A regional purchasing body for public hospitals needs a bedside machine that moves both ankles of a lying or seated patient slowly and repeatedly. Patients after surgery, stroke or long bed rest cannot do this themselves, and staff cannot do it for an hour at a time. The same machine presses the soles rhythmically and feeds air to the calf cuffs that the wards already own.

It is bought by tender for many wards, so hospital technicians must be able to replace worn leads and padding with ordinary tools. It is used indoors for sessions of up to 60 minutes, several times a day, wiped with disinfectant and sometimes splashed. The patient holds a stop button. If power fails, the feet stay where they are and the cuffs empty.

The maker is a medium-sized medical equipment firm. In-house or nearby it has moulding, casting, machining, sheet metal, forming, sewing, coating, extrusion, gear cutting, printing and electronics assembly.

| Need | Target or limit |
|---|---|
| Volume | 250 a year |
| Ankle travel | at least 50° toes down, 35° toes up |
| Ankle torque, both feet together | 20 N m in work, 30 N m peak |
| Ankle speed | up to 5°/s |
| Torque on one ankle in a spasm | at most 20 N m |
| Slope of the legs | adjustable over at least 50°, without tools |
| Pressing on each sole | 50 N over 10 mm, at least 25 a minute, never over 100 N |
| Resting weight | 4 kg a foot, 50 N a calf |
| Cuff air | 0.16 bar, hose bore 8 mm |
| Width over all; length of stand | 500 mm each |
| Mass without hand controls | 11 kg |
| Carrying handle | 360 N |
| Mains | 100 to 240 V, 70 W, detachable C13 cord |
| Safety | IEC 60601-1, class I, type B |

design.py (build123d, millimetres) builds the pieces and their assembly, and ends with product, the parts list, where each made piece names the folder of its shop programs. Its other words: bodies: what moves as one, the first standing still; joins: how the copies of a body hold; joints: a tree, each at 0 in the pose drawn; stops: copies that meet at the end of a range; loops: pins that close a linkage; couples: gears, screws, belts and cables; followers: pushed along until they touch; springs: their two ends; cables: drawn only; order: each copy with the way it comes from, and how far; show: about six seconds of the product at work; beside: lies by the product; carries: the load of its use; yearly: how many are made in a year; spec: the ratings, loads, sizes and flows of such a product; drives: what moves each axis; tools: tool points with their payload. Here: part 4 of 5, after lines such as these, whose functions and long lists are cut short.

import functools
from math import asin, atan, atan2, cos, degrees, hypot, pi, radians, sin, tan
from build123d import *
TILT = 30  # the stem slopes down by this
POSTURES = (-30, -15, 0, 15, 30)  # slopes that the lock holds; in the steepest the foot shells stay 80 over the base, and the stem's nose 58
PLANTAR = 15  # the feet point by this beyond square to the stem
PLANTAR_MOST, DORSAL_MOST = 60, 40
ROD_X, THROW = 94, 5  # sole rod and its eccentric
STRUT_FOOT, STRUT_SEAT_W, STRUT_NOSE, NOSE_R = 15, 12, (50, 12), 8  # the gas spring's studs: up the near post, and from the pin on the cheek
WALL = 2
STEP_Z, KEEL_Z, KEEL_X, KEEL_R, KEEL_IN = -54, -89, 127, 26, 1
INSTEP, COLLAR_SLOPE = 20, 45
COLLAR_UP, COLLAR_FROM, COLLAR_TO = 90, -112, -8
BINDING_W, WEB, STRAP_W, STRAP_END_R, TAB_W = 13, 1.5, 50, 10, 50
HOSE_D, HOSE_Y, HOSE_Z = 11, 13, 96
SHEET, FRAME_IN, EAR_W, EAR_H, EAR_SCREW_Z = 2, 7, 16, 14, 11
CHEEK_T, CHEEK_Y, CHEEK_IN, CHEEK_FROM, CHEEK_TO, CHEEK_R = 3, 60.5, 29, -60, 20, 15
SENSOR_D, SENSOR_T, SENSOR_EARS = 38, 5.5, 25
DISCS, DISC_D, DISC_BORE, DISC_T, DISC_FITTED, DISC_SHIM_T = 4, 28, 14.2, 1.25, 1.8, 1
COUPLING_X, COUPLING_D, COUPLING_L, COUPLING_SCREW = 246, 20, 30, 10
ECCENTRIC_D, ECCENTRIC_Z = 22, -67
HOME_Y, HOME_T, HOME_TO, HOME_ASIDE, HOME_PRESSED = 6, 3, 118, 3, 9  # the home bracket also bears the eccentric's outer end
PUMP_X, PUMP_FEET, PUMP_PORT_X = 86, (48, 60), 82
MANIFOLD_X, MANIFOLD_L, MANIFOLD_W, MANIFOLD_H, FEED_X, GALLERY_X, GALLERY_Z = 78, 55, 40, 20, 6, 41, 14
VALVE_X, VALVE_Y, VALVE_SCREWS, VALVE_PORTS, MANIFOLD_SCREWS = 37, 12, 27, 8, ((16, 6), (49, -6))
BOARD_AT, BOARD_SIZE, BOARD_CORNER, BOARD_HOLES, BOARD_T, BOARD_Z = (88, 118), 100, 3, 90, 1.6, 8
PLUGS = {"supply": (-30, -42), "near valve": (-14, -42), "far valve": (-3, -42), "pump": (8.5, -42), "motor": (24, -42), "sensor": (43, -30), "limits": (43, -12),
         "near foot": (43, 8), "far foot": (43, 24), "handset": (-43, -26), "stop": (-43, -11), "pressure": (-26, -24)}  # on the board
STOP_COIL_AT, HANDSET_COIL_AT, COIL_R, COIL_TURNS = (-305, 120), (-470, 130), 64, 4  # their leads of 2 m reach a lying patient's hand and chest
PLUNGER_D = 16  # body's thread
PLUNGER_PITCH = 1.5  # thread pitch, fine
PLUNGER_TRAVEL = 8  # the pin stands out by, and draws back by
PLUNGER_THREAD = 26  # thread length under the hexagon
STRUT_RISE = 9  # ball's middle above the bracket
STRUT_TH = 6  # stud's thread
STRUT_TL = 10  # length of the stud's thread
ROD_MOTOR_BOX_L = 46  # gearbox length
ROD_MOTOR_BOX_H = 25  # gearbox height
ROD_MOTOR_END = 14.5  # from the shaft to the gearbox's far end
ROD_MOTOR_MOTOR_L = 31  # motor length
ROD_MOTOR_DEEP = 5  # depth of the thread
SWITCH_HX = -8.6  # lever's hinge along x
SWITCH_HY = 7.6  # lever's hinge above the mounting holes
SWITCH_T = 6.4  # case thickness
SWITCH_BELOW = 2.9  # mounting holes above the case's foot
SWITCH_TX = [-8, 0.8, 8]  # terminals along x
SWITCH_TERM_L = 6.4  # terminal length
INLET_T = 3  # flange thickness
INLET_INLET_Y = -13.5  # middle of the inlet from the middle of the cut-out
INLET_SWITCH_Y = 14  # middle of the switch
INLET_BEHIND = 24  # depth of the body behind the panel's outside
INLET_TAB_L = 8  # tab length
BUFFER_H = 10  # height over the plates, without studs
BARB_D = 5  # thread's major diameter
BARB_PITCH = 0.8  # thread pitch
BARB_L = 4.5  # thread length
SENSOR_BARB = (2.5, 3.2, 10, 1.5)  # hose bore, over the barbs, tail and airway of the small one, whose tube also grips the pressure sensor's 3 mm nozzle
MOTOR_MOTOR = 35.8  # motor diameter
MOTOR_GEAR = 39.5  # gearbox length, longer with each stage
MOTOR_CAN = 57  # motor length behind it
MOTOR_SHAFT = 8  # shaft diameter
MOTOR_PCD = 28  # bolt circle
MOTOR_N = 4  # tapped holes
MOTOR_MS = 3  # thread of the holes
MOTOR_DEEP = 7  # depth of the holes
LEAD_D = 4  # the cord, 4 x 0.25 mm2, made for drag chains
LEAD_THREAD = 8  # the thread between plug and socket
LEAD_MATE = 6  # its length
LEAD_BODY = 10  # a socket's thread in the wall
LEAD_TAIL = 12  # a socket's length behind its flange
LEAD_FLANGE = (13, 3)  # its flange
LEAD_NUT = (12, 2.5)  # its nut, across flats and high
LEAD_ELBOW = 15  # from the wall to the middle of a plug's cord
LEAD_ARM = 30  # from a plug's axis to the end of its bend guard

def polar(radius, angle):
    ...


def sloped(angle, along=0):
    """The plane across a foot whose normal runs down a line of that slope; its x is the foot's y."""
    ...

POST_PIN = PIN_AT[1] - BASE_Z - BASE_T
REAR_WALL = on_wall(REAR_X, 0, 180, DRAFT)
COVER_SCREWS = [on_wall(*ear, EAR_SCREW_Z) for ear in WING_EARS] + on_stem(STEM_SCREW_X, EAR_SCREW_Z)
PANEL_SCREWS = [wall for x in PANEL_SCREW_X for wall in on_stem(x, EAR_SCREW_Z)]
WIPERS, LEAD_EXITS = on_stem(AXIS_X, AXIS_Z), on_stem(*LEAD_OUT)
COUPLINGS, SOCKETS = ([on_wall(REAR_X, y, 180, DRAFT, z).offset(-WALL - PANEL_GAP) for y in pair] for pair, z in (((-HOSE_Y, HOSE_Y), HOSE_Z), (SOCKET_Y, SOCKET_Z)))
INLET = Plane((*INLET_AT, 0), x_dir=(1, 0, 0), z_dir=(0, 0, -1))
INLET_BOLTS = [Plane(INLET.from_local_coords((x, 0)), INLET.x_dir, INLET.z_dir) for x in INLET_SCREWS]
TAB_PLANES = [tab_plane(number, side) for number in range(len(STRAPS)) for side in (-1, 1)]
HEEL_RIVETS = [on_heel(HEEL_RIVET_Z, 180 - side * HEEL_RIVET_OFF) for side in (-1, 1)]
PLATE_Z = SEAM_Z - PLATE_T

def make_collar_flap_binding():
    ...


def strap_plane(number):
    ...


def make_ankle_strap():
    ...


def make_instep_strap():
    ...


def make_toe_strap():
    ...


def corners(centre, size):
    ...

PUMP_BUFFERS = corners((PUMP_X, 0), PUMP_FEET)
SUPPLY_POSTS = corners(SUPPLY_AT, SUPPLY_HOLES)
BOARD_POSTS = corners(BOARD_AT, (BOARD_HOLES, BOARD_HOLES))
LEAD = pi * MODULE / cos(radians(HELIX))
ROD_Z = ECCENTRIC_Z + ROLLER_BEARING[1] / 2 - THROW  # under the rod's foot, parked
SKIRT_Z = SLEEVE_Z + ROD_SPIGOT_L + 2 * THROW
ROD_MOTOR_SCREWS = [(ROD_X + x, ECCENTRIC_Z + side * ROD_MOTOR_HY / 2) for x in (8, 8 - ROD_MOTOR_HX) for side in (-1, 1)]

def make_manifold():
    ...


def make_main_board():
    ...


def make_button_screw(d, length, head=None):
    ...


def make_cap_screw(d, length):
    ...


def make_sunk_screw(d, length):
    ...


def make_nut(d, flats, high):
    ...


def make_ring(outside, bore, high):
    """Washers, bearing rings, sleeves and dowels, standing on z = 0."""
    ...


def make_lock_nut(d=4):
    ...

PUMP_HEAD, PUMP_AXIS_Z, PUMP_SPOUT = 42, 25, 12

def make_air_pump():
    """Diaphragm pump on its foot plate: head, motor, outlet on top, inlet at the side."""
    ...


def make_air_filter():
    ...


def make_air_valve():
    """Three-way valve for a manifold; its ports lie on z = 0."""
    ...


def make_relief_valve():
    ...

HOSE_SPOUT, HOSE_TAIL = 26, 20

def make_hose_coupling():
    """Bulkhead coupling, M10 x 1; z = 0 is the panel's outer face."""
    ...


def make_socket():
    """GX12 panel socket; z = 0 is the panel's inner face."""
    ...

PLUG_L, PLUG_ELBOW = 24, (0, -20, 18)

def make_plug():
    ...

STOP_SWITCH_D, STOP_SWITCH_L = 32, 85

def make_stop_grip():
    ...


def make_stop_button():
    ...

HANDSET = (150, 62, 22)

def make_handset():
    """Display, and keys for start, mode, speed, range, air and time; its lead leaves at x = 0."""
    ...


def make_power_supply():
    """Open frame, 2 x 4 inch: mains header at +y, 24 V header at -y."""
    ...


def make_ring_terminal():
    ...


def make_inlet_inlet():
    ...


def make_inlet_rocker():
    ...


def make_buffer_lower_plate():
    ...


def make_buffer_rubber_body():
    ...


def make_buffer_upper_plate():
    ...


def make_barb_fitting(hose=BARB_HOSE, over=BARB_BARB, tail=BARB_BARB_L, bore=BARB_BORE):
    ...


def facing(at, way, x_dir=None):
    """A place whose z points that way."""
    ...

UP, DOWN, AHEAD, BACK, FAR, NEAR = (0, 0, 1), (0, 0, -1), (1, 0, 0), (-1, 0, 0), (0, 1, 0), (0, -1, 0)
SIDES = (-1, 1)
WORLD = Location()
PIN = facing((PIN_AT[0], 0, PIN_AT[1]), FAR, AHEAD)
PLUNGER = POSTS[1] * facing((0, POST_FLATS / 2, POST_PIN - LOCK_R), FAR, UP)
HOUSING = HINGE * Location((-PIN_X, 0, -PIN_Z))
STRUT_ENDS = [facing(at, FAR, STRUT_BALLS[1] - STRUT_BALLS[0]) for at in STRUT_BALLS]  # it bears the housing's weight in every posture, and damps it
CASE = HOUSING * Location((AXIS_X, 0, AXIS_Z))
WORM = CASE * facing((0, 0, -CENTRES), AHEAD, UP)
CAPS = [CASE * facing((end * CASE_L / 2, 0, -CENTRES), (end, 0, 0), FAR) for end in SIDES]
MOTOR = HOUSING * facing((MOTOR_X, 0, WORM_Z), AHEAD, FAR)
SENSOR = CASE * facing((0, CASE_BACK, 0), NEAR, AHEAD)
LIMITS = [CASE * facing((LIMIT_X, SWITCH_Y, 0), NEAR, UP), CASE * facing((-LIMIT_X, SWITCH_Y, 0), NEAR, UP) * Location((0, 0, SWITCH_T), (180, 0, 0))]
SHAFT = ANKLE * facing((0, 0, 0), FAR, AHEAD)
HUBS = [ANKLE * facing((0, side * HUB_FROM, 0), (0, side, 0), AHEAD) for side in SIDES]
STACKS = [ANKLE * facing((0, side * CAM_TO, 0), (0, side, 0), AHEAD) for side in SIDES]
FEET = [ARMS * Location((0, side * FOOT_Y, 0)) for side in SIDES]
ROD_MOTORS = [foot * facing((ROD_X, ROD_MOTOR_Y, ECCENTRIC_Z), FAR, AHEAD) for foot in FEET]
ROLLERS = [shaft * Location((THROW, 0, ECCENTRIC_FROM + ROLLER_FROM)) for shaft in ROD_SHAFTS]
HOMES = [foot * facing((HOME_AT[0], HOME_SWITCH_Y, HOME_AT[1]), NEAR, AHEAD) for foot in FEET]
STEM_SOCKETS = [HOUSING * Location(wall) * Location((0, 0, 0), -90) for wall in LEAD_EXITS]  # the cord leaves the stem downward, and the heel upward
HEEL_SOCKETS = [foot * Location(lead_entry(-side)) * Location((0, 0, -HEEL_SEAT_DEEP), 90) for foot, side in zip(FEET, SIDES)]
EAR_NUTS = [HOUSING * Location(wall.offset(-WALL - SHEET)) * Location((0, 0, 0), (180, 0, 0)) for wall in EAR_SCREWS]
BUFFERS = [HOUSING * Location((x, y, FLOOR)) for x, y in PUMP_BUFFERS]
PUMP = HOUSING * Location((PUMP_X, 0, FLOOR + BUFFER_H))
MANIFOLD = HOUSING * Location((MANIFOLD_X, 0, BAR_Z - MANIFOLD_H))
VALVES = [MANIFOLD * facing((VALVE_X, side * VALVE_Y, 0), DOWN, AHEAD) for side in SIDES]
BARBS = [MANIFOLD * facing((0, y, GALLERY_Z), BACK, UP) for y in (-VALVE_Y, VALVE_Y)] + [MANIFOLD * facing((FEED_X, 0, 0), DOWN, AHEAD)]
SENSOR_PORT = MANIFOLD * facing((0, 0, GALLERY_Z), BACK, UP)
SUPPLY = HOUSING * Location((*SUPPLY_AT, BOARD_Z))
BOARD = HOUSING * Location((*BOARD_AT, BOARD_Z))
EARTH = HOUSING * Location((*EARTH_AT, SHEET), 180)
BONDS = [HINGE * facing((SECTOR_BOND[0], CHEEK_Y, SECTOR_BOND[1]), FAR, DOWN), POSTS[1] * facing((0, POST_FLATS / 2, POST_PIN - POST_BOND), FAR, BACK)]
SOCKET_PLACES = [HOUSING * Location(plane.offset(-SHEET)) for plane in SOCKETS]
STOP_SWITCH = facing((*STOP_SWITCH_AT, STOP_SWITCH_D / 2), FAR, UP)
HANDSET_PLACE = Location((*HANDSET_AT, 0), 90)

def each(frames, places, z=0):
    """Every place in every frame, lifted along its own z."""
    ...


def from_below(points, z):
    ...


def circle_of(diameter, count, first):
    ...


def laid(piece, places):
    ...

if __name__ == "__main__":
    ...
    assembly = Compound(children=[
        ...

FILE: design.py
        *laid(make_collar_flap_binding(), each(FEET, [sloped(COLLAR_SLOPE, COLLAR_FROM + BINDING_W / 2)])),  # Collar flap binding
        *laid(make_ankle_strap(), each(FEET, [strap_plane(0)])),  # Ankle strap
        *laid(make_instep_strap(), each(FEET, [strap_plane(1)])),  # Instep strap
        *laid(make_toe_strap(), each(FEET, [strap_plane(2)])),  # Toe strap
        *laid(make_buffer_lower_plate(), BUFFERS),  # Buffer foot
        *laid(make_buffer_rubber_body(), BUFFERS),  # Buffer rubber
        *laid(make_buffer_upper_plate(), BUFFERS),  # Buffer head
        PUMP * make_air_pump(),  # Air pump-1
        *laid(make_lock_nut(), each([HOUSING], from_below(PUMP_BUFFERS, 0))),  # Buffer nut
        *laid(make_lock_nut(), each(BUFFERS, [(0, 0, BUFFER_H + 2)])),  # Pump nut
        PUMP * facing((PUMP_PORT_X - PUMP_X - 10, PUMP_HEAD / 2, PUMP_AXIS_Z + 10), FAR) * make_air_filter(),  # Air filter-1
        MANIFOLD * make_manifold(),  # Manifold-1
        *laid(make_air_valve(), VALVES),  # Air valve
        *laid(make_cap_screw(3, 12), each(VALVES, [(-VALVE_SCREWS / 2, 0), (VALVE_SCREWS / 2, 0)], 6)),  # Valve screw
        *laid(make_barb_fitting(), BARBS),  # Barb
        SENSOR_PORT * make_barb_fitting(*SENSOR_BARB),  # Sensor barb-1
        MANIFOLD * facing((GALLERY_X, MANIFOLD_W / 2, GALLERY_Z), FAR) * make_relief_valve(),  # Relief valve-1
        *laid(make_hose_coupling(), each([HOUSING], COUPLINGS)),  # Hose coupling
        *laid(make_nut(10, 13, 3), each([HOUSING], COUPLINGS, -SHEET - 3)),  # Hose coupling nut
        HOUSING * Location(INLET) * make_inlet_inlet(),  # Mains inlet-1
        HOUSING * Location(INLET) * make_inlet_rocker(),  # Mains rocker-1
        *laid(make_sunk_screw(3, 10), each([HOUSING], INLET_BOLTS, INLET_T + 0.1)),  # Inlet screw
        *laid(make_nut(3, 5.5, 2.4), each([HOUSING], INLET_BOLTS, -SHEET - 2.4)),  # Inlet nut
        *laid(make_ring(4.2, 3, BOARD_Z), each([HOUSING], SUPPLY_POSTS + BOARD_POSTS)),  # Standoff
        SUPPLY * make_power_supply(),  # Power supply-1
        BOARD * make_main_board(),  # Main board-1
        *laid(make_button_screw(3, 6), each([HOUSING], SUPPLY_POSTS + BOARD_POSTS, BOARD_Z + BOARD_T)),  # Board screw
        EARTH * Location((0, 0, -SHEET)) * make_ring(4, 0, 12),  # Earth stud-1
        EARTH * make_ring_terminal(),  # Earth terminal-1
        EARTH * Location((0, 0, 0.8)) * make_lock_nut(),  # Earth nut-1
        *laid(make_ring_terminal(), BONDS),  # Bond terminal
        *laid(make_button_screw(4, 10), each(BONDS, [(0, 0, 0.8)])),  # Bond screw
        BONDS[0] * facing((0, 0, -CHEEK_T), DOWN) * make_lock_nut(),  # Bond nut-1
        SOCKET_PLACES[0] * make_socket(),  # Handset socket-1
        SOCKET_PLACES[1] * make_socket(),  # Stop socket-1
        *laid(make_nut(12, 14, 2), each(SOCKET_PLACES, [(0, 0, SHEET)])),  # Socket nut
        SOCKET_PLACES[0] * make_plug(),  # Handset plug-1
        HANDSET_PLACE * make_handset(),  # Handset-1
        SOCKET_PLACES[1] * make_plug(),  # Stop plug-1
        STOP_SWITCH * make_stop_grip(),  # Stop grip-1
        STOP_SWITCH * Location((0, 0, STOP_SWITCH_L)) * make_stop_button(),  # Stop button-1
    ])


# ---------------------------------------------------------------- Product
def spot(frame, *point):
    return [round(v, 3) for v in (frame * Location(point or (0, 0, 0))).position]


def aim(frame, way):
    return [round(v, 5) for v in (frame * Location(way)).position - frame.position]


def copies(name, last, first=1):
    return [f"{name}-{k}" for k in range(first, last + 1)]


def share(name, count, half):
    """The near (0) or far (1) half of a piece's copies; each has count."""
    return copies(name, count * (half + 1), count * half + 1)


def ones(half, *names):
    return [f"{name}-{half + 1}" for name in names]


def made(name, material, finish, **words):
    return {name: {"folder": name.lower().replace(" ", "_"), "material": material, "finish": finish, **words}}


def unit(title, material, finish, grams, *threads, **words):
    return {"bought": title, "material": material, "finish": finish, "grams": grams, **({"threads": list(threads)} if threads else {}), **words}


def thread(male, d, pitch, z_from, z_to, x=0, y=0):
    return {"male": male, "d": d, "pitch": pitch, "from": [round(x, 3), round(y, 3), z_from], "to": [round(x, 3), round(y, 3), z_to]}


SHEET_ALLOY, HARD_ALLOY, STEEL, STAINLESS = "aluminium 5052-H32", "aluminium 6061-T6", "structural steel S355", "stainless steel 303"
COVER_PLASTIC, SHELL_PLASTIC, ACETAL, CLOTH = "ABS V0", "ABS", "acetal (POM)", "fabric"
WHITE, WHITE_PAINT, LINER, WEBBING = "#f4f4f2 plastic", "#f1f1ef paint", "#101010 fabric", "#262626 fabric"
PLUNGER_NAME = "index plunger M16x1.5, pin 8, travel 8, no rest position"
STRUT_NAME = "gas spring 6/15, stroke 60, length 185, 150 N, ball sockets"
WORM_SET = "matched worm set, centres 40, module 1.5, 40 to 1, 35 N m"
WORM_BEARING_NAME = "angular contact ball bearing 7000 B 2RS, 10 x 26 x 8"
ROLLER_NAME = "ball bearing 6704 2RS, 20 x 27 x 4"
PAD_NAME = "rubber foot 20 x 10, screw hole M4, 9 kg"
MOTOR_NAME = "planetary gear motor 36 mm, 24 V, 60 rpm, 3 N m"
ROD_MOTOR_NAME = "worm gear motor 24 V 30 rpm, 0.5 N m, 46 x 32, shaft 6 mm"
SWITCH_NAME = "subminiature microswitch with lever, roller, 20 x 10, 5 A, solder"
SENSOR_NAME = "hollow-shaft angle sensor 5 V, 38 mm, bore 14, two separate channels of opposite slope, 10 to 90%"
STUB_NAME = "flanged ball bearing MF106 ZZ, 6 x 10 x 3"
BUFFER_NAME = "rubber buffer mount 10 x 10 M4, two studs 10 mm"
INLET_NAME = "IEC appliance inlet with switch and fuse, C14, 10 A, screwed"
STOP_NAME = "hand-held emergency stop switch 24 V 3 A, normally closed, with 2 m of lead"

PIECES = {
    **made("Base plate", HARD_ALLOY, WHITE_PAINT), **made("Post", HARD_ALLOY, WHITE_PAINT), **made("Lock post", HARD_ALLOY, WHITE_PAINT),
    **made("Hinge pin", STAINLESS, "stainless steel"), **made("Cheek", STEEL, "zinc steel"), **made("Sector", STEEL, "zinc steel"),
    **made("Frame plate", SHEET_ALLOY, "aluminium"), **made("Spine", SHEET_ALLOY, "aluminium"), **made("Handle bar", HARD_ALLOY, "aluminium"), **made("Rear panel", SHEET_ALLOY, WHITE_PAINT),
    **made("Upper cover", COVER_PLASTIC, WHITE), **made("Lower cover", COVER_PLASTIC, WHITE), **made("Stem panel", SHEET_ALLOY, WHITE_PAINT),
    **made("Handle", CLOTH, "#ece6d6 plastic"),  # polyester webbing with a PVC coat, which can be wiped down
    **made("Gear case", HARD_ALLOY, "aluminium"), **made("Case lid", HARD_ALLOY, "aluminium"), **made("Bearing cap", HARD_ALLOY, "aluminium"),
    **made("Cross shaft", "steel C45", "blackened steel"), **made("Switch plate", STEEL, "zinc steel"),
    **made("Spacer", HARD_ALLOY, "aluminium"), **made("Limit cam", HARD_ALLOY, "aluminium"), **made("Hub", "steel C45", "blackened steel"),
    **made("Bearer", HARD_ALLOY, "aluminium"), **made("Tray bush", HARD_ALLOY, "aluminium"), **made("Motor bracket", SHEET_ALLOY, "aluminium"),
    **made("Near arm", SHEET_ALLOY, "black paint"), **made("Far arm", SHEET_ALLOY, "black paint"), **made("Sole plate", HARD_ALLOY, "aluminium"),
    **made("Rod guide", ACETAL, "black plastic"), **made("Sole rod", ACETAL, "white plastic"), **made("Rod spring", "spring steel", "steel"), **made("Eccentric", HARD_ALLOY, "aluminium"),
    **made("Rod sleeve", HARD_ALLOY, "dark grey anodised aluminium"), **made("Rod foot", STAINLESS, "stainless steel"), **made("Cushion spring", "spring steel", "steel"),
    **made("Rod bracket", SHEET_ALLOY, "aluminium"), **made("Home bracket", SHEET_ALLOY, "aluminium"),
    **made("Foot tray", SHELL_PLASTIC, WHITE), **made("Near undercover", SHELL_PLASTIC, WHITE), **made("Far undercover", SHELL_PLASTIC, WHITE),
    **{name: entry for title in ("Sole pad", "Heel pad", "Vamp", "Vamp flap", "Collar", "Collar flap") for name, entry in made(title, CLOTH, LINER).items()},  # foam between two cloths
    **{name: entry for title in ("Vamp binding", "Vamp flap binding", "Collar binding", "Collar flap binding", "Ankle strap", "Instep strap", "Toe strap", "Tab")
       for name, entry in made(title, CLOTH, WEBBING).items()},
    **made("Manifold", HARD_ALLOY, "aluminium"), **made("Main board", "FR4", "green"),
    **{name: {"bought": size} for size, names in {
        "ISO7380 M3x6": ("Rod motor screw", "Board screw", "Sensor screw"), "ISO7380 M3x8": ("Switch plate screw",), "ISO7380 M4x6": ("Lower cover screw", "Panel screw"),
        "ISO7380 M4x8": ("Pad screw", "Undercover screw", "Rear panel screw"), "ISO7380 M4x10": ("Bond screw", "Cap screw"), "ISO7380 M5x10": ("Bracket screw", "Arm screw"),
        "ISO7380 M5x12": ("Post screw",), "ISO7380 M6x12": ("Cheek screw",), "ISO7380 M6x25": ("Case screw",),
        "ISO4762 M2x8": ("Limit screw",), "ISO4762 M2x10": ("Home screw",), "ISO4762 M3x8": ("Motor screw",), "ISO4762 M3x12": ("Valve screw",),
        "ISO4762 M6x35": ("Stop screw",), "ISO10642 M3x10": ("Inlet screw",), "ISO10642 M4x8": ("Tray side screw",), "ISO10642 M4x10": ("Flange screw",),
        "ISO10642 M4x12": ("Bar screw", "Lid screw"), "ISO10642 M4x16": ("Tray screw",),
        "ISO10642 M5x10": ("Sole screw",), "ISO4026 M4x6": ("Coupling screw",), "ISO4026 M4x8": ("Eccentric screw",), "ISO4032 M3": ("Inlet nut",),
        "ISO10511 M4": ("Buffer nut", "Pump nut", "Earth nut", "Bond nut"), "ISO7040 M5": ("Bearer nut",), "ISO7040 M6": ("Gas spring nut",),
        "CLINCH M4": ("Lower cover nut", "Ear nut", "Flange nut", "Rear panel nut"), "CLINCH M5": ("Bracket nut",), "CLINCH M6": ("Cheek nut",),
        "FOOT 25x10": ("Front pad",), "DIN6799 8": ("Pin clip",), "STANDOFF M3x8": ("Standoff",), "STUD M4x12": ("Earth stud",), "STUD M5x25": ("Bearer stud",),
        "ISO2338 4x10": ("Post dowel", "Cam pin"), "ISO2338 6x10": ("Stub",), "BEARING 6902": ("Main bearing inner", "Main bearing outer")}.items() for name in names},
    "Cover screw": {"bought": "ISO7380 M4x6", "finish": "blackened steel"},
    "Handle screw": unit("truss head screw M6 x 12, head 16, hexagon drive, brass", "brass", "brass", 6, thread(True, 6, 1, 0, -12)),
    "Rubber pad": unit(PAD_NAME, "rubber", "black rubber", 2.8),
    "Pad washer": unit(PAD_NAME, "zinc steel", "zinc steel", 0.6),
    "Plunger body": unit(PLUNGER_NAME, "zinc steel", "zinc steel", 35, thread(True, PLUNGER_D, PLUNGER_PITCH, -1, -PLUNGER_THREAD)),
    "Plunger knob": unit(PLUNGER_NAME, "steel pin, blackened, with a pa6 knob", "black", 35),
    "Gas spring stud": unit(STRUT_NAME, "zinc steel", "zinc steel", 6, thread(True, STRUT_TH, 1, 0, -STRUT_TL)),
    "Gas spring tube": unit(STRUT_NAME, "mild steel S235", "black paint", 53),
    "Gas spring rod": unit(STRUT_NAME, "steel C35", "chrome", 27),
    "Hinge bush": unit("flanged plain bush 10 x 12 x 7, flange 18, plastic", "filled pa6 with solid lubricant", "dark grey plastic", 0.6),
    "Gear head": unit(MOTOR_NAME, "steel and zinc", "steel", 181.7, *(thread(False, MOTOR_MS, 0.5, 0, -MOTOR_DEEP, p.X, p.Y) for p in circle_of(MOTOR_PCD, MOTOR_N, 45))),
    "Ankle motor": unit(MOTOR_NAME, "zinc steel", "grey zinc steel", 215),
    "Gear head shaft": unit(MOTOR_NAME, "steel C45", "steel", 11),
    "Worm": unit(WORM_SET, "case-hardening steel 16MnCr5, 60 HRC, ground", "ground steel", 133),
    "Worm wheel": unit(WORM_SET, "phosphor bronze", "bronze", 52),
    "Wheel hub": unit(WORM_SET, "steel C45", "steel", 98),
    "Worm bearing inner": unit(WORM_BEARING_NAME, "bearing steel 100Cr6", "steel", 6.5),
    "Worm bearing outer": unit(WORM_BEARING_NAME, "bearing steel 100Cr6", "steel", 12.5),
    "Worm shim": unit("shim ring 19 x 26 x 0.2, steel, DIN 988", "steel", "steel", 0.4),  # picked from 0.1 to 0.3, so that the worm has no end play
    "Eccentric bearing inner": unit(ROLLER_NAME, "bearing steel 100Cr6", "steel", 2.3),
    "Eccentric bearing outer": unit(ROLLER_NAME, "bearing steel 100Cr6", "steel", 3.6),
    "Eccentric ring": unit("snap ring SW 20 x 1.2 for a shaft, groove 19.2", "spring steel", "blackened steel", 1, flexible=True),
    "Stub bearing inner": unit(STUB_NAME, "bearing steel 100Cr6", "steel", 0.3),
    "Stub bearing outer": unit(STUB_NAME, "bearing steel 100Cr6", "steel", 0.5),
    "Stop pin": unit("hardened dowel pin 6 m6 x 40, steel, ISO 8734", "hardened steel, 60 HRC", "ground steel", 8.88),
    "Coupling": unit("jaw coupling 8 x 8, 20 x 30, set screws M4, 5 N m", "aluminium", "aluminium", 19,
                     *({"male": False, "d": 4, "pitch": 0.7, "from": [COUPLING_D / 2, 0, z], "to": [MOTOR_SHAFT / 2, 0, z]} for z in (-COUPLING_SCREW, COUPLING_SCREW))),
    "Wheel key": unit("parallel key DIN6885 A 5 x 5 x 25, steel C45", "steel C45", "steel", 4.7),
    "Release pin": unit("hardened dowel pin 5 m6 x 24, steel, ISO 8734", "hardened steel, 60 HRC", "ground steel", 3.7),
    "Disc spring": unit("disc spring DIN 2093, 28 x 14.2 x 1.25, free height 2.1, 2240 N", "spring steel 51CrV4", "blackened steel", 4.5),
    "Disc shim": unit("shim ring 14 x 20 x 1, steel, DIN 988", "steel", "steel", 1.3),  # picked from 0.8 to 1.2, so that the hub lets go at 16 to 17 N m
    **{f"{name} switch": unit(SWITCH_NAME, "pbt", "black plastic", 1.3) for name in ("Limit", "Home")},
    **{f"{name} lever": unit(SWITCH_NAME, "stainless steel 301", "stainless steel", 0.25) for name in ("Limit", "Home")},
    **{f"{name} terminals": unit(SWITCH_NAME, "brass", "silver-plated", 0.3) for name in ("Limit", "Home")},
    "Angle sensor": unit(SENSOR_NAME, "pbt", "black plastic", 9),
    "Sensor rotor": unit(SENSOR_NAME, "aluminium", "aluminium", 5),
    "Wiper ring": unit("rubber grommet with sealing lip for a 25 mm hole, 25 x 19, 2 mm panel", "rubber NBR", "black rubber", 1.3, flexible=True),  # greased; keeps lint and splashes out
    **{f"{place} socket": unit(f"panel socket M8, 4 poles, {kind}, front mount, with 200 mm of lead, 30 V 3 A", "brass, nickel plated", "nickel", 6.3, thread(True, LEAD_BODY, 0.75, 0, -LEAD_TAIL),
                               thread(way > 0, LEAD_THREAD, 1, LEAD_FLANGE[1], LEAD_FLANGE[1] + way * LEAD_MATE)) for place, kind, way in (("Stem", "female", -1), ("Heel", "male", 1))},
    **{f"{place} plug": unit(f"moulded elbow plug M8, 4 poles, {kind}, with bend guard, on a drag-chain cordset of 270 mm, 30 V 3 A", "tpu and brass", "light grey plastic", 5,
                             thread(way < 0, LEAD_THREAD, 1, LEAD_FLANGE[1], LEAD_FLANGE[1] + way * LEAD_MATE)) for place, kind, way in (("Stem", "male", -1), ("Heel", "female", 1))},
    **{f"{place} socket nut": unit("panel nut M10 x 0.75, 12 across flats", "brass", "nickel", 1, thread(False, LEAD_BODY, 0.75, 0, LEAD_NUT[1])) for place in ("Stem", "Heel")},
    "Rod gearbox": unit(ROD_MOTOR_NAME, "zinc alloy", "zinc alloy", 95, *(thread(False, 3, 0.5, 0, -ROD_MOTOR_DEEP, x - ROD_X, z - ECCENTRIC_Z) for x, z in ROD_MOTOR_SCREWS)),
    "Rod motor": unit(ROD_MOTOR_NAME, "nickel steel", "nickel", 52),
    "Rod motor tags": unit(ROD_MOTOR_NAME, "brass", "brass", 0.2),
    "Rod motor shaft": unit(ROD_MOTOR_NAME, "steel", "steel", 8.6),
    **{name: unit(f"hexagon standoff M4 x {length}, female-female, 7 across flats, aluminium", "aluminium", "aluminium", grams, thread(False, 4, 0.7, 0, length))
       for name, length, grams in (("Heel standoff", PLATE_Z - KEEL_Z - WALL, 5), ("Toe standoff", PLATE_Z - STEP_Z - WALL, 1.7))},
    "Tab rivet": unit("hollow rivet 4 x 6, head 9, nickel-plated brass", "brass", "nickel", 0.6, set=True),
    "Heel rivet": unit("hollow rivet 4 x 4.5, head 9, nickel-plated brass", "brass", "nickel", 0.5, set=True),
    "Loop": unit("welded rectangular wire loop for 50 mm webbing, wire 3 mm", "steel", "chrome", 7.5),
    "Buffer foot": unit(BUFFER_NAME, "zinc steel", "zinc steel", 1.5, thread(True, 4, 0.7, 0, -10)),
    "Buffer rubber": unit(BUFFER_NAME, "rubber, 55 shore a", "black", 0.7, flexible=True),
    "Buffer head": unit(BUFFER_NAME, "zinc steel", "zinc steel", 1.5, thread(True, 4, 0.7, BUFFER_H, BUFFER_H + 10)),
    "Air pump": unit("diaphragm air pump 24 V 12 W, 12 l/min, 0.6 bar", "pa6 and steel", "black plastic", 240),
    "Air filter": unit("push-on inlet filter and muffler, 5 mm", "pp", "white plastic", 3),
    "Air valve": unit("three-way solenoid air valve 24 V 2 W, 15 mm, manifold mounted, with seals", "pbt and copper", "black plastic", 35),
    "Barb": unit("hose barb fitting M5, hose 4 mm, straight, brass", "brass", "brass", 3.4, thread(True, BARB_D, BARB_PITCH, -BARB_PITCH, -BARB_L)),
    "Sensor barb": unit("hose barb fitting M5, hose 2.5 mm, straight, brass", "brass", "brass", 2.7, thread(True, BARB_D, BARB_PITCH, -BARB_PITCH, -BARB_L)),
    "Relief valve": unit("relief valve M5, 0.2 bar, brass", "brass", "brass", 8, thread(True, 5, 0.8, 0, -4.5)),
    "Hose coupling": unit("bulkhead hose coupling M10 x 1, 4 mm to 8 mm", "acetal", "light grey plastic", 5, thread(True, 10, 1, 0, -8)),
    "Hose coupling nut": unit("panel nut M10 x 1, 13 across flats", "brass", "nickel", 1.8, thread(False, 10, 1, 0, 3)),
    "Mains inlet": unit(INLET_NAME, "pa6", "black plastic", 28),
    "Mains rocker": unit(INLET_NAME, "pc", "red plastic", 1.5),
    "Power supply": unit("open-frame medical power supply 100-240 V to 24 V 2.5 A 60 W, 2 x 4 inch", "FR4", "green", 150),
    **{f"{name} terminal": unit("uninsulated ring lug M4, 1 mm2", "copper, tinned", "tin", 0.6) for name in ("Earth", "Bond")},
    **{name: unit(f"keyed panel socket M12 x 1, {pins} poles, 30 V 3 A", "zinc alloy, nickel plated", "nickel", 6.3, thread(True, 12, 1, 0, 9.5))
       for name, pins in (("Handset socket", 4), ("Stop socket", 2))},
    "Socket nut": unit("panel nut M12 x 1, 14 across flats", "brass", "nickel", 1, thread(False, 12, 1, 0, 2)),
    **{name: unit(f"keyed elbow plug M12 x 1, {pins} poles, 30 V 3 A", "zinc alloy, nickel plated", "nickel", 11, thread(False, 12, 1, 4.5, 9.5)) for name, pins in (("Handset plug", 4), ("Stop plug", 2))},
    "Handset": unit("wired hand terminal with display and six keys, serial, 5 V 0.05 A, with 2 m of lead", "abs", "light grey plastic", 110),
    "Stop grip": unit(STOP_NAME, "abs", "yellow plastic", 40),
    "Stop button": unit(STOP_NAME, "abs", "red plastic", 6),
}

HALVES = ((0, "near"), (1, "far"))
# Copies that each foot has of a piece which moves with its sole plate.
FOOT_PIECES = {"Hub": 1, "Cam pin": 1, "Release pin": 1, "Disc spring": DISCS, "Disc shim": 2, "Arm screw": 4, "Sole plate": 1, "Sole screw": 4, "Rod guide": 1, "Rod bracket": 1,
               "Rod gearbox": 1, "Rod motor": 1, "Rod motor tags": 1, "Rod motor screw": 4, "Home bracket": 1, "Home switch": 1, "Home terminals": 1, "Home screw": 2, "Flange screw": 4,
               "Stub bearing outer": 1, "Flange nut": 4, "Foot tray": 1, "Tray bush": 7, "Tray screw": 3, "Tray side screw": 4, "Heel standoff": 1, "Toe standoff": 2, "Undercover screw": 3,
               "Heel socket": 1, "Heel socket nut": 1, "Heel plug": 1, "Tab": 6, "Tab rivet": 6, "Heel rivet": 2, "Loop": 6, "Sole pad": 1,
               "Heel pad": 1, "Vamp": 1, "Vamp flap": 1, "Collar": 1, "Collar flap": 1, "Vamp binding": 1, "Vamp flap binding": 1, "Collar binding": 1, "Collar flap binding": 1,
               "Ankle strap": 1, "Instep strap": 1, "Toe strap": 1, "Main bearing inner": 1}
HOUSING_PIECES = {"Cheek": 1, "Sector": 1, "Hinge bush": 2, "Cheek screw": 6, "Frame plate": 1, "Spine": 1, "Cheek nut": 6, "Lower cover": 1, "Lower cover screw": 7, "Upper cover": 1,
                  "Cover screw": 6, "Handle": 1, "Handle screw": 2, "Handle bar": 1, "Bar screw": 5, "Rear panel": 1, "Rear panel screw": 2, "Gear case": 1, "Case screw": 4, "Case lid": 1,
                  "Lid screw": 4, "Stop pin": 2, "Bearing cap": 2, "Cap screw": 4, "Worm bearing outer": 2, "Main bearing outer": 2, "Gear head": 1, "Ankle motor": 1, "Motor screw": 4, "Motor bracket": 1,
                  "Bracket screw": 2, "Limit switch": 2, "Limit terminals": 2, "Limit screw": 4, "Angle sensor": 1, "Sensor screw": 2, "Worm shim": 2, "Wiper ring": 2, "Buffer foot": 4,
                  "Buffer rubber": 4, "Buffer head": 4, "Air pump": 1, "Pump nut": 4, "Air filter": 1, "Manifold": 1, "Air valve": 2, "Valve screw": 4, "Barb": 3, "Sensor barb": 1, "Relief valve": 1,
                  "Hose coupling": 2, "Hose coupling nut": 2, "Mains inlet": 1, "Mains rocker": 1, "Inlet screw": 2, "Inlet nut": 2, "Standoff": 8, "Power supply": 1, "Main board": 1,
                  "Board screw": 8, "Earth stud": 1, "Earth terminal": 1, "Earth nut": 1, "Handset socket": 1, "Stop socket": 1, "Socket nut": 2, "Stop plug": 1,
                  "Stem panel": 2, "Panel screw": 4, "Ear nut": 10, "Lower cover nut": 7, "Bracket nut": 2, "Buffer nut": 4, "Bond terminal": 1, "Bond screw": 1, "Bond nut": 1,
                  "Rear panel nut": 3, "Switch plate": 2, "Switch plate screw": 4, "Handset plug": 1, "Gas spring stud": 1, "Gas spring nut": 1,
                  "Bearer": 2, "Bearer stud": 4, "Bearer nut": 4, "Stem socket": 2, "Stem socket nut": 2, "Stem plug": 2}
BODIES = {
    "base": ["Base plate-1", "Post-1", "Lock post-1", "Hinge pin-1"],
    "plunger": ["Plunger knob-1"],
    "spring tube": ["Gas spring tube-1"],
    "spring rod": ["Gas spring rod-1"],
    "housing": [copy for name, count in HOUSING_PIECES.items() for copy in copies(name, count)],
    "worm": ["Worm-1", "Coupling-1", "Gear head shaft-1", *copies("Worm bearing inner", 2), *copies("Coupling screw", 2)],
    "feet": ["Cross shaft-1", "Worm wheel-1", "Wheel hub-1", "Wheel key-1", "Spacer-1", "Limit cam-1", "Sensor rotor-1", "Near arm-1", "Far arm-1", "Near undercover-1", "Far undercover-1",
             *(copy for name, count in FOOT_PIECES.items() for copy in copies(name, 2 * count))],
    **{f"{side} cam": ones(half, "Eccentric", "Eccentric screw", "Eccentric bearing inner", "Eccentric ring", "Stub", "Stub bearing inner", "Rod motor shaft") for half, side in HALVES},
    **{f"{side} roller": ones(half, "Eccentric bearing outer") for half, side in HALVES},
    **{f"{side} rod": ones(half, "Rod sleeve", "Rod foot", "Rod spring", "Cushion spring") for half, side in HALVES},
    **{f"{side} tip": ones(half, "Sole rod") for half, side in HALVES},
    **{f"{side} home lever": ones(half, "Home lever") for half, side in HALVES},
    "dorsal lever": ["Limit lever-1"],
    "plantar lever": ["Limit lever-2"],
}

ANKLE_RANGE = [-DORSAL_MOST - PLANTAR, PLANTAR_MOST - PLANTAR]
POSTURE_RANGE = [POSTURES[0] - TILT, POSTURES[-1] - TILT]
LEVER_TRAVEL = 12
STRUT_SPANS = [(Vector(STRUT_NOSE).rotate(Axis.Z, -posture) + Vector(0, POST_PIN - STRUT_FOOT)).length for posture in (TILT, POSTURES[0])]


def joint(name, kind, on, moves, frame, way=UP, at=(), **words):
    return {"name": name, "type": kind, "on": on, "moves": moves, "at": spot(frame, *at), "axis": aim(frame, way), **words}


LEVER_PIVOT = (SWITCH_HX, SWITCH_HY, SWITCH_T / 2)
JOINTS = [
    joint("plunger", "slide", "base", "plunger", PLUNGER, range=[0, PLUNGER_TRAVEL]),
    joint("posture", "hinge", "base", "housing", PIN, range=POSTURE_RANGE, after={"plunger": PLUNGER_TRAVEL}, holds_by=["Plunger knob-1", "Sector-1"]),
    joint("spring swing", "hinge", "housing", "spring tube", STRUT_ENDS[0], at=(0, 0, STRUT_RISE)),
    joint("spring stroke", "slide", "spring tube", "spring rod", STRUT_ENDS[1], AHEAD, (0, 0, STRUT_RISE), range=[0, round(STRUT_SPANS[1] - STRUT_SPANS[0], 2)], after={"plunger": PLUNGER_TRAVEL}),
    joint("ankle", "hinge", "housing", "feet", SHAFT, range=ANKLE_RANGE),
    joint("worm", "hinge", "housing", "worm", WORM),
    *(joint(f"{end} limit", "hinge", "housing", f"{end} lever", place, DOWN, LEVER_PIVOT, range=[0, LEVER_TRAVEL]) for end, place in zip(("dorsal", "plantar"), LIMITS)),
    *(entry for half, side in HALVES for entry in (
        joint(f"{side} cam", "hinge", "feet", f"{side} cam", ROD_MOTORS[half]),
        joint(f"{side} rod", "slide", "feet", f"{side} rod", FEET[half], at=(ROD_X, 0, ROD_Z), range=[0, 2 * THROW]),
        joint(f"{side} roller", "hinge", f"{side} cam", f"{side} roller", ROLLERS[half]),
        joint(f"{side} cushion", "slide", f"{side} rod", f"{side} tip", FEET[half], at=(ROD_X, 0, SKIRT_Z), range=[-2 * THROW, 0]),
        joint(f"{side} home", "hinge", "feet", f"{side} home lever", HOMES[half], DOWN, LEVER_PIVOT, range=[-HOME_PRESSED, LEVER_TRAVEL - HOME_PRESSED]))),
]

# Screws that turn or shake with a drive go in with medium thread-locker, barbs and the relief valve with thread sealant; the list leaves both out
# The gear case is packed with 25 g of synthetic worm gear grease, NLGI 1, and a rod's foot and an eccentric's stub go in with retaining compound
JOINS = [
    ["Hinge bush-1", "Cheek-1", "press"], ["Hinge bush-2", "Sector-1", "press"], ["Earth stud-1", "Frame plate-1", "press"], ["Air filter-1", "Air pump-1", "press"],
    ["Main bearing outer-1", "Gear case-1", "press"], ["Main bearing outer-2", "Case lid-1", "press"],
    *([copy, "Spine-1", "press"] for copy in copies("Cheek nut", 6) + copies("Bearer stud", 4)),
    *([copy, "Frame plate-1", "press"] for name in ("Standoff", "Ear nut", "Lower cover nut", "Bracket nut") for copy in copies(name, HOUSING_PIECES[name])),
    *([f"Flange nut-{4 * half + 2 * k + end}", f"{kind} bracket-{half + 1}", "press"] for half in (0, 1) for k, kind in enumerate(("Rod", "Home")) for end in (1, 2)),
    *([copy, "Base plate-1", "glue"] for copy in copies("Front pad", 2)),
    *([copy, "Cross shaft-1", "press"] for name in ("Main bearing inner", "Cam pin", "Release pin") for copy in copies(name, 2)),
    *([copy, "Gear case-1", "press"] for copy in copies("Stop pin", 2)),
    *([copy, post, "press"] for half, post in enumerate(("Post-1", "Lock post-1")) for copy in share("Post dowel", 2, half)),
    *([copy, "Rear panel-1", "press"] for copy in copies("Rear panel nut", 3)),
    *([copy, "Worm-1", "press"] for copy in copies("Worm bearing inner", 2)),
    *([f"Loop-{k}", f"Tab-{k}", "linked"] for k in range(1, 13)),
    *([rivet, f"Foot tray-{half + 1}", "stake"] for half in (0, 1) for rivet in share("Tab rivet", 6, half) + share("Heel rivet", 2, half)),
    *([*ones(half, a, b), how] for half in (0, 1) for a, b, how in (
        ("Wiper ring", "Stem panel", "snap"), ("Rod guide", "Sole plate", "press"), ("Sole pad", "Foot tray", "glue"), ("Heel pad", "Foot tray", "glue"), ("Vamp", "Sole pad", "sew"), ("Collar", "Vamp", "sew"),
        ("Vamp flap", "Sole pad", "sew"), ("Collar flap", "Vamp flap", "sew"), *((f"{flap} binding", flap, "sew") for flap in ("Vamp", "Vamp flap", "Collar", "Collar flap")),
        ("Rod foot", "Rod sleeve", "glue"), ("Eccentric bearing inner", "Eccentric", "press"), ("Stub", "Eccentric", "glue"), ("Stub bearing inner", "Stub", "press"))),
    *([f"{strap} strap-{half + 1}", f"Loop-{6 * half + 2 * k + side}", "linked"] for half in (0, 1) for k, strap in enumerate(("Ankle", "Instep", "Toe")) for side in (1, 2)),
]


# ---- Order of assembly
def put(names, frame=None, way=UP, travel=30, **words):
    names = [names] if isinstance(names, str) else names
    return {"put": names, **({"from": aim(frame, way), "travel": travel} if frame else {}), **words}


def one_by_one(names, frames, way=UP, travel=30):
    return [put(name, frame, way, travel) for name, frame in zip(names, frames)]


def built(name, steps, frame, way=UP, travel=30):
    """Steps that are done aside, and the step that brings the group in."""
    return [{"group": name, "steps": steps}, put(f"@{name}", frame, way, travel)]


def bearing(kind, number):
    return [f"{kind} bearing inner-{number}", f"{kind} bearing outer-{number}"]


def switch(kind, half):
    return ones(half, f"{kind} switch", f"{kind} lever", f"{kind} terminals")


def on_housing(planes):
    return each([HOUSING], planes)


CASE_STEPS = [
    put("Gear case-1"), put(copies("Stop pin", 2), CASE, FAR, 45),
    *built("wheel shaft", [put("Cross shaft-1"), put("Wheel key-1", SHAFT, AHEAD), put(["Worm wheel-1", "Wheel hub-1"], SHAFT, UP, 90), put(bearing("Main", 1), SHAFT, DOWN, 60)], CASE, FAR, 100),
    *built("lid", [put("Case lid-1"), put(bearing("Main", 2), CASE, NEAR)], CASE, FAR, 60),
    put(copies("Lid screw", 4), CASE, FAR),
    put("Worm-1", CASE, BACK, 90, lead=LEAD, at=spot(WORM)),
    *one_by_one([bearing("Worm", 1), bearing("Worm", 2)], CAPS, travel=40),
    *one_by_one(copies("Worm shim", 2), CAPS),
    *one_by_one(copies("Bearing cap", 2), CAPS),
    *one_by_one([share("Cap screw", 2, half) for half in (0, 1)], CAPS),
    put("Spacer-1", CASE, FAR, 55),
    put(copies("Cam pin", 2), SHAFT, AHEAD),
    put("Limit cam-1", CASE, FAR, 55),
    put(copies("Switch plate", 2), CASE, FAR), put(copies("Switch plate screw", 4), CASE, FAR),
    *(put(switch("Limit", half), CASE, FAR) for half in (0, 1)),
    put(copies("Limit screw", 4), CASE, FAR),
    put(["Angle sensor-1", "Sensor rotor-1"], CASE, NEAR, 55),
    put(copies("Sensor screw", 2), CASE, NEAR),
    put("Coupling-1", CASE, BACK),
    put("Coupling screw-2", CASE),
]
AIR_STEPS = [
    put("Manifold-1"),
    *one_by_one([*copies("Barb", 3), "Sensor barb-1"], [*BARBS, SENSOR_PORT]),
    put("Relief valve-1", MANIFOLD, FAR),
    put(copies("Air valve", 2), MANIFOLD, DOWN),
    put(copies("Valve screw", 4), MANIFOLD, DOWN, 45),
    put("Handle bar-1", MANIFOLD),
    put(copies("Bar screw", 5, 4), MANIFOLD),
]
REAR = HOUSING * Location(REAR_WALL)
REAR_STEPS = [
    put("Rear panel-1"), put(copies("Rear panel nut", 2), HOUSING), put("Rear panel nut-3", HOUSING, DOWN, 15),
    put(copies("Hose coupling", 2), REAR), put(copies("Hose coupling nut", 2), REAR, DOWN),
    put(["Handset socket-1", "Stop socket-1"], REAR, DOWN, 15), put(copies("Socket nut", 2), REAR),
]
HOUSING_STEPS = [
    put("Frame plate-1"),
    put([*copies("Standoff", 8), "Earth stud-1", *copies("Bracket nut", 2)], HOUSING, DOWN), put(copies("Lower cover nut", 7), HOUSING),
    *one_by_one(copies("Ear nut", 10), EAR_NUTS, travel=10),
    put(["Mains inlet-1", "Mains rocker-1"], HOUSING, DOWN, 50), put(copies("Inlet screw", 2), HOUSING, DOWN), put(copies("Inlet nut", 2), HOUSING, UP, 35),
    *built("spine", [put("Spine-1"), put(copies("Cheek nut", 6), HOUSING), put(copies("Bearer stud", 4), HOUSING, DOWN),
                     put(copies("Bearer", 2), HOUSING), put(copies("Bearer nut", 4), HOUSING)], HOUSING),
    *built("gearbox", CASE_STEPS, HOUSING, UP, 60),
    put(copies("Case screw", 4), HOUSING, DOWN),
    {"group": "motor", "steps": [put("Motor bracket-1"), put(["Gear head-1", "Ankle motor-1", "Gear head shaft-1"], HOUSING, BACK), put(copies("Motor screw", 4), HOUSING, AHEAD)]},
    {"put": ["@motor"], "path": [aim(HOUSING, (0, 0, 0.1)), aim(HOUSING, (-28, 0, 0)), aim(HOUSING, (0, 0, 100))]},
    put(copies("Bracket screw", 2), HOUSING),
    put("Coupling screw-1", HOUSING),
    *(put([f"Buffer {part}-{k}" for part in ("foot", "rubber", "head")], HOUSING, UP, 50) for k in range(1, 5)),
    put(copies("Buffer nut", 4), HOUSING, DOWN),
    {"put": ["Air pump-1"], "path": [aim(HOUSING, (0, 0, 11)), aim(HOUSING, (-12, 0, 0)), aim(HOUSING, (0, 0, 120))]},
    put(copies("Pump nut", 4), HOUSING, UP, 15), put("Air filter-1", HOUSING, FAR),
    put(["Power supply-1", "Main board-1"], HOUSING), put(copies("Board screw", 8), HOUSING),
    put("Earth terminal-1", HOUSING), put("Earth nut-1", HOUSING),
    *built("rear wall", REAR_STEPS, HOUSING, BACK, 50), put(copies("Rear panel screw", 2), HOUSING, DOWN),
    *built("air block", AIR_STEPS, HOUSING, UP, 70),
    put(copies("Bar screw", 3), HOUSING),
    put("Lower cover-1", HOUSING, DOWN), put(copies("Lower cover screw", 7), HOUSING, DOWN),
    *built("cheek", [put("Cheek-1"), put("Hinge bush-1", HOUSING, NEAR)], HOUSING, DOWN),
    *built("sector", [put("Sector-1"), put("Hinge bush-2", HOUSING, FAR), put("Bond terminal-1", HOUSING, FAR), put("Bond screw-1", HOUSING, FAR), put("Bond nut-1", HOUSING, NEAR)],
           HOUSING, DOWN),
    put(copies("Cheek screw", 6), HOUSING, DOWN, 15),
    *(put(copy, stack, UP, 45) for half, stack in enumerate(STACKS) for copy in (f"Disc shim-{2 * half + 1}", *share("Disc spring", DISCS, half), f"Disc shim-{2 * half + 2}")),
    *(step for (half, side), wall in zip(HALVES, on_housing(WIPERS)) for step in built(
        f"{side} panel", [put(ones(half, "Stem panel")), put(ones(half, "Stem socket"), wall), put(ones(half, "Stem socket nut"), wall, DOWN), put(ones(half, "Wiper ring"), wall, FAR)], wall)),
    *one_by_one(copies("Panel screw", 4), on_housing(PANEL_SCREWS), travel=15),
]


def foot_steps(half, side):
    foot, hub, title = FEET[half], HUBS[half], side.capitalize()
    eccentric = [put(ones(half, "Eccentric")), put(bearing("Eccentric", half + 1), foot, FAR), put(ones(half, "Eccentric ring"), in_place="opened"),
                 put(ones(half, "Stub"), foot, FAR), put(bearing("Stub", half + 1), foot, FAR)]
    sole = [
        put(f"{title} arm-1"), put(ones(half, "Sole plate"), foot), put(share("Sole screw", 4, half), foot),
        put(ones(half, "Rod guide"), foot, DOWN), put(ones(half, "Rod spring"), foot, DOWN),
        *built(f"{side} plunger", [put(ones(half, "Rod sleeve")), *(put(copy, foot, DOWN, 40) for copy in ones(half, "Sole rod", "Cushion spring", "Rod foot"))], foot, DOWN, 50),
        *built(f"{side} rod drive", [put(ones(half, "Rod bracket")), put(share("Flange nut", 2, 2 * half), foot, DOWN),
                                     put(ones(half, "Rod gearbox", "Rod motor", "Rod motor tags", "Rod motor shaft"), foot, NEAR),
                                     put(share("Rod motor screw", 4, half), foot, FAR),
                                     *built(f"{side} eccentric", eccentric, foot, FAR),
                                     put(ones(half, "Eccentric screw"), foot, DOWN)], foot, DOWN, 60),
        *built(f"{side} home", [put(ones(half, "Home bracket")), put(share("Flange nut", 2, 2 * half + 1), foot, DOWN), put(switch("Home", half), foot, FAR),
                                put(share("Home screw", 2, half), foot, FAR)], foot, FAR, 45),
        put(share("Flange screw", 4, half), foot),
    ]
    tabs = range(6 * half + 1, 6 * half + 7)
    tray = [put(ones(half, "Foot tray")), *(step for k, wall in zip(tabs, each([foot], TAB_PLANES)) for step in (
        *built(f"tab {k}", [put(f"Loop-{k}"), put(f"Tab-{k}", in_place="threaded")], wall), put(f"Tab rivet-{k}", wall))),
            *one_by_one(share("Heel rivet", 2, half), each([foot], HEEL_RIVETS))]
    liner = [put(ones(half, "Sole pad")), put(ones(half, "Vamp flap"), foot, UP, 100), put(ones(half, "Vamp flap binding"), foot), put(ones(half, "Vamp"), foot, UP, 100),
             put(ones(half, "Collar flap"), foot, BACK, 100), put(ones(half, "Collar flap binding"), foot), put(ones(half, "Collar"), foot, BACK, 100),
             put(ones(half, "Vamp binding"), foot), put(ones(half, "Collar binding"), foot)]
    return [
        put(ones(half, "Hub"), hub, UP, 50), put(ones(half, "Release pin"), hub, AHEAD),  # a clamp holds the hub in against its springs while the pin goes through
        *built(f"{side} sole", sole, hub), put(share("Arm screw", 4, half), hub),
        *built(f"{side} tray", tray, foot, UP, 80),
        put(share("Tray bush", 7, half), foot), put(share("Tray side screw", 4, half), foot),
        put([*ones(half, "Heel standoff"), *share("Toe standoff", 2, half)], foot, DOWN), put(share("Tray screw", 3, half), foot),
        *built(f"{side} undercover", [put(f"{title} undercover-1"), put(ones(half, "Heel socket"), HEEL_SOCKETS[half]), put(ones(half, "Heel socket nut"), HEEL_SOCKETS[half], DOWN)], foot, DOWN, 70),
        put(share("Undercover screw", 3, half), foot, DOWN),
        put(ones(half, "Heel pad"), foot, UP, 130),
        *built(f"{side} liner", liner, foot, UP, 100),
        *(put(copy, in_place="threaded") for copy in ones(half, "Ankle strap", "Instep strap", "Toe strap")),
    ]


ORDER = [
    put("Base plate-1"),
    *(step for half, post in enumerate(("Post-1", "Lock post-1")) for step in built(f"post {half + 1}", [put(post), put(share("Post dowel", 2, half), WORLD, DOWN)], WORLD)),
    put(copies("Post screw", 6), WORLD, DOWN),
    *(put([f"Rubber pad-{k}", f"Pad washer-{k}"], WORLD, DOWN) for k in range(1, 5)), put(copies("Pad screw", 4), WORLD, DOWN), put(copies("Front pad", 2), WORLD, DOWN),
    *built("housing", HOUSING_STEPS, HOUSING, UP, 120),
    put("Hinge pin-1", WORLD, NEAR, 200), put(copies("Pin clip", 2), WORLD, BACK),
    put("Stop screw-1", WORLD, FAR, 40), put(["Plunger body-1", "Plunger knob-1"], WORLD, FAR, 45),
    put([*copies("Gas spring stud", 2), "Gas spring tube-1", "Gas spring rod-1"], WORLD, FAR, STRUT_TL + 0.5), put("Gas spring nut-1", WORLD, NEAR),
    put("Bond terminal-2", WORLD, FAR), put("Bond screw-2", WORLD, FAR),
    *(step for half, side in HALVES for step in foot_steps(half, side)),
    put("Upper cover-1", HOUSING, UP, 150),  # last on and first off: no lead or tube is fast to it, and board, supply, pump, valves and motor lie open under it
    *one_by_one(copies("Cover screw", 6), on_housing(COVER_SCREWS), travel=15),
    put("Handle-1", HOUSING), put(copies("Handle screw", 2), HOUSING),
    *one_by_one(copies("Stem plug", 2) + copies("Heel plug", 2), STEM_SOCKETS + HEEL_SOCKETS, travel=12),
    put(["Handset plug-1", "Stop plug-1"], REAR),
    put(["Stop grip-1", "Stop button-1"], WORLD), put("Handset-1", WORLD),
]


# ---- Cables and tubes
def run(body, frame, *points):
    return [(body, Vector(spot(frame, *point))) for point in points]


def inside(*points):
    return run("housing", HOUSING, *points)


def from_board(plug, aside=(0, 0), rise=14):
    x, y = (middle + step for middle, step in zip(PLUGS[plug], aside))
    return run("housing", BOARD, (x, y, BOARD_T), (x, y, BOARD_T + rise))


def cable(d, finish, *runs):
    """At each point the cable heads midway between the straights to its neighbours."""
    stops = [stop for part in runs for stop in part]
    legs = [(b[1] - a[1]).normalized() for a, b in zip(stops, stops[1:])]
    ways = [(a + b).normalized() for a, b in zip(legs[:1] + legs, legs + legs[-1:])]
    return {"d": d, "finish": finish, "through": [[body, [round(v, 2) for v in at], [round(v, 3) for v in way]] for (body, at), way in zip(stops, ways)]}


def at_inlet(*points):
    return run("housing", HOUSING * Location(INLET), *points)


def stem_lead(half, side, *way):
    """From the board down the stem to the socket in its panel."""
    return cable(LEAD_D, "light grey rubber", from_board(f"{side} foot"), inside(*way), run("housing", STEM_SOCKETS[half], (0, 0, -LEAD_TAIL - 5), (0, 0, -LEAD_TAIL)))


def foot_lead(half):
    """The cordset: 270 between its bend guards, in a loop behind the heel whose radius stays at 35 or more through the whole stroke."""
    hand, guard = SIDES[half], (LEAD_ARM, 0, LEAD_ELBOW)
    lead = cable(LEAD_D, "light grey rubber", run("housing", STEM_SOCKETS[half], guard),
                 inside(*((x, hand * y, z) for x, y, z in ((295, 76, -17), (278, 90, -36), (259, 111, -36), (250, 130, -19), (254, 138, 8)))),
                 run("feet", FEET[half], *((x, hand * y, z) for x, y, z in ((-65, -4, 61), (-46, -18, 36), (-38, -26, 13)))), run("feet", HEEL_SOCKETS[half], guard))
    for end, socket, way in ((0, STEM_SOCKETS[half], 1), (-1, HEEL_SOCKETS[half], -1)):
        lead["through"][end][2] = [round(way * v, 3) for v in socket.x_axis.direction]
    return lead


def heel_wire(half, colour, pole, way, frame, tag):
    """A core from one pole of the heel's socket. It lies in a bight, so that the undercover can be lowered clear and laid aside."""
    x, y = corners((0, 0), (3.4, 3.4))[pole]
    return cable(1.2, colour, run("feet", HEEL_SOCKETS[half], (x, y, -LEAD_TAIL), (x, y, -LEAD_TAIL - 8)), run("feet", FEET[half], *way), run("feet", frame, tag))


def coil(at):
    """The slack of a hand lead, laid in rings on the floor; it comes in on top."""
    count = 8 * COIL_TURNS
    return run("base", WORLD, *(Vector(*at, 2.5 + 4.5 * (count - k) / 8) + polar(COIL_R, 45 * k) for k in range(count + 1)))


def hose(half, *way):
    return cable(HOSE_D, "clear", run("housing", HOUSING * Location(COUPLINGS[half]), (0, 0, HOSE_SPOUT - 10), (0, 0, HOSE_SPOUT + 4)), inside(*((x, SIDES[half] * HOSE_Y, z) for x, z in way)))


MOTOR_TAGS = [(side * 0.33 * MOTOR_MOTOR, 0, -MOTOR_GEAR - MOTOR_CAN - 5) for side in SIDES]
TAB_END = 1 - INLET_BEHIND - INLET_TAB_L
ROD_TAGS = [(ROD_MOTOR_END - ROD_MOTOR_BOX_L - ROD_MOTOR_MOTOR_L - 7, side * 8, -ROD_MOTOR_BOX_H / 2) for side in (-1, 1)]
SWITCH_TAGS = [(x, 1 - SWITCH_BELOW - SWITCH_TERM_L, SWITCH_T / 2) for x in (SWITCH_TX[0], SWITCH_TX[-1])]  # common and normally closed
MAINS_WIRES = ((-1, "brown plastic"), (1, "blue plastic"))
# Rails
#   Mains, 100-240 V, 0.7 A: inlet, its fuse (T 1.6 A), its two-pole switch, supply. Earth goes from the inlet to the frame's stud.
#   The hinge's bushes insulate, so a lead of its own bonds the base to the frame. Outside the near wing there is nothing over 24 V.
#   24 V, 2.5 A from the supply: main board, fuse 3.15 A.
#   24 V switched, 2 A at most: through the stop button's own normally closed contact, then the board's relay. It feeds every drive below.
#   The controller reads the rail before and after the relay, and will not start on a welded contact. A watchdog resets it, which drops the relay.
#   5 V, 0.5 A from the board's converter: controller, watchdog, angle and pressure sensors, handset.
# Loads and inputs
#   Ankle motor, 0.6 A at 20 N m: H-bridge, two wires of 0.75 mm2. Its limit is set for the patient, up to 0.8 A, which is 30 N m; the bridge never passes 0.94 A. No brake: the worm locks itself.
#   Limit switches: in series with the ankle motor, two wires of 0.5 mm2 each in one keyed plug; a diode across each lets the motor back off.
#   The controller reads the motor's side of them, and so sees either one open.
#   Rod motors, 0.15 A, stalled 0.65 A, and home switches: a MOSFET and an input each, and four cores of 0.25 mm2 to each foot, plugged at the board, the stem and the heel.
#   Pump, 0.5 A, and two valves, 0.08 A: a MOSFET each, two-core leads. The valves vent the cuffs when the rail drops.
#   Angle sensor: two channels, four cores, two analogue inputs that are pulled down. A reading outside 10 to 90%, or a sum that is not 100%, drops the relay.
#   Pressure sensor: on the board, by a silicone tube of 2.5 mm bore.
#   Handset: serial port, four cores to its socket, and its own lead of 2 m. Stop button: two cores of 0.5 mm2 to its socket, and its own lead of 2 m.
#   No plug fits another's header, but for the two valves and the two feet, which are alike.
CABLES = [
    *(cable(2, colour, at_inlet((7 * side, INLET_INLET_Y - 2, TAB_END), (6 * side, -8, TAB_END - 12), (5 * side, 3, TAB_END - 12), (4 * side, INLET_SWITCH_Y - 3.5, TAB_END))) for side, colour in MAINS_WIRES),
    *(cable(2, colour, at_inlet((4 * side, INLET_SWITCH_Y + 3.5, TAB_END), (4 * side - 5, INLET_SWITCH_Y + 3.5, TAB_END - 13 - 2 * side)), inside((76, -108, 46 + 2 * side), (56 - 2 * side, -82, 44 + 2 * side)),
            run("housing", SUPPLY, (-2 * side, 46, 26), (-2 * side, 45, 11))) for side, colour in MAINS_WIRES),
    cable(2.4, "green-yellow plastic", at_inlet((0, INLET_INLET_Y + 2, TAB_END)), inside((105, -96, 43), (101, -82, 42), (99, -72, 24), (104, -68, 8)), run("housing", EARTH, (17, 0, 2.4))),
    cable(2.4, "green-yellow plastic", run("housing", BONDS[0], (17, 0, 2.4), (28, 0, 4), (40, 6, 16)), run("base", BONDS[1], (42, -16, 2), (28, -2, 2.4), (17, 0, 2.4))),
    cable(4, "red plastic", run("housing", SUPPLY, (0, -45, 11), (0, -42, 26)), inside((44, -130, 44), (40, -75, 56), (42, -35, 70), (44, 35, 70), (56, 68, 50)), from_board("supply")[::-1]),
    cable(2.2, "red plastic", from_board("motor", (-2, 0)), inside((110, 62, 48), (110, 40, 64), (113, 20, 72)), run("housing", MOTOR, MOTOR_TAGS[1])),
    cable(2.2, "black plastic", from_board("motor", (2, 0)), inside((114, 62, 46), (114, 38, 61), (112, 10, 66), (114, -6, 70)), run("housing", MOTOR, MOTOR_TAGS[0])),
    cable(3, "grey plastic", from_board("sensor"), inside((142, 76, 40), (162, 44, 48), (182, -4, 49), (208, -33, 58), (260, -36, 70), (296, -29, 74), (307, -26, 80)), run("housing", SENSOR, (0, -SENSOR_D / 2 - 4, 3))),
    *(cable(1.5, "grey plastic", from_board("limits", (0, 2.5 * k - 5)), inside((143, 86, 40 + 2 * k), (166, 54, 56 + 2 * k), (198, 35, 62 + 2 * k), (345, 32, 66 + 2 * k), (366 + 3 * k, 31, 76), (368 + 3 * k, 30, 98 + 14 * k)),
            run("housing", LIMITS[0], tag)) for k, tag in enumerate(SWITCH_TAGS)),
    *(cable(1.5, "grey plastic", from_board("limits", (0, 2.5 * k + 2.5)), inside((143, 97, 40 + 2 * k), (162, 60, 62 + 2 * k), (192, 34, 84 + 2 * k), (245, 29, 104 + 14 * k)), run("housing", LIMITS[1], tag))
      for k, tag in enumerate(SWITCH_TAGS)),
    stem_lead(0, "near", (142, 112, 38), (158, 72, 44), (178, 36, 43), (196, -4, 42), (216, -34, 45), (256, -36, 46), (285, -25, 42)),
    stem_lead(1, "far", (141, 128, 40), (161, 82, 38), (186, 44, 48), (250, 36, 47), (285, 25, 42)),
    *(foot_lead(half) for half in (0, 1)),
    *(heel_wire(half, colour, 2 + k, ((22, 4, -44 - 3 * k), (50, 22, -46 - 3 * k), (58, 8, -56 - 3 * k), (34, -4, -62 - 3 * k), (18, -18, -58 - 18 * k)), ROD_MOTORS[half], ROD_TAGS[k])
      for half in (0, 1) for k, colour in enumerate(("brown plastic", "blue plastic"))),
    *(heel_wire(half, "grey plastic", k, ((20, 12, -53 - 3 * k), (44, 30, -56 - 3 * k), (54 - 3 * k, 33, -68), (48 - 3 * k, 23, -79), (62, 11 - 3 * k, -82)), HOMES[half], tag)
      for half in (0, 1) for k, tag in enumerate(SWITCH_TAGS)),
    cable(3, "black plastic", from_board("pump"), inside((102, 64, 44), (120, 42, 48), (134, 26, 44), (133, 13, 40)), run("housing", PUMP, (38, 10, PUMP_AXIS_Z))),
    cable(2.5, "black plastic", from_board("far valve"), inside((88, 64, 48), (96, 42, 68), (108, 20, 76)), run("housing", VALVES[1], (0, 0, 30))),
    cable(2.5, "black plastic", from_board("near valve"), inside((76, 66, 48), (86, 46, 68), (96, 16, 73), (108, -6, 76)), run("housing", VALVES[0], (0, 0, 30))),
    cable(3, "grey plastic", from_board("handset"), inside((42, 82, 38), (40, 56, 44), (40, 16, 40), (32, -3, 25)), run("housing", SOCKET_PLACES[0], (0, 0, -6.5))),
    cable(3, "grey plastic", from_board("stop"), inside((38, 98, 38), (32, 62, 42), (33, 34, 32), (28, 17, 24)), run("housing", SOCKET_PLACES[1], (0, 0, -6.5))),
    cable(4, "light grey rubber", run("housing", SOCKET_PLACES[0] * Location(PLUG_ELBOW), (0, 0, 0), (0, -10, 0)), run("base", WORLD, (-228, 25, 210), (-300, 40, 100), (-385, 70, 40)), coil(HANDSET_COIL_AT),
          run("base", HANDSET_PLACE, (-30, 0, HANDSET[2] / 2), (0, 0, HANDSET[2] / 2))),
    cable(4, "black rubber", run("housing", SOCKET_PLACES[1] * Location(PLUG_ELBOW), (0, 0, 0), (0, -10, 0)), run("base", WORLD, (-226, 45, 210), (-240, 65, 90)), coil(STOP_COIL_AT),
          run("base", STOP_SWITCH, (0, 10, -45), (0, 0, -15), (0, 0, 0))),
    cable(6, "clear", run("housing", PUMP, (PUMP_PORT_X - PUMP_X, 0, PUMP_AXIS_Z + PUMP_HEAD / 2 + PUMP_SPOUT - 3)), run("housing", BARBS[2], (0, 0, 15))),
    *(cable(6, "clear", run("housing", BARBS[half], (0, 0, 14), (0, 0, 16)), run("housing", HOUSING * Location(COUPLINGS[half]), (0, 0, 2 - HOSE_TAIL), (0, 0, 4 - HOSE_TAIL))) for half in (0, 1)),
    cable(4.5, "clear", run("housing", SENSOR_PORT, (0, 0, 11), (0, 0, 20)), inside((45, 12, 123), (42, 32, 106), (50, 46, 80), (60, 80, 52)), from_board("pressure")[::-1]),
    hose(0, (-49, 91), (-88, 64), (-139, -4), (-171, -86), (-185, -165)),
    hose(1, (-74, 76), (-150, 24), (-217, -53), (-262, -129), (-296, -205)),
]

product = {
    "name": "Ankle exerciser with calf air pump",
    "yearly": 250,
    "pieces": PIECES,
    "bodies": BODIES,
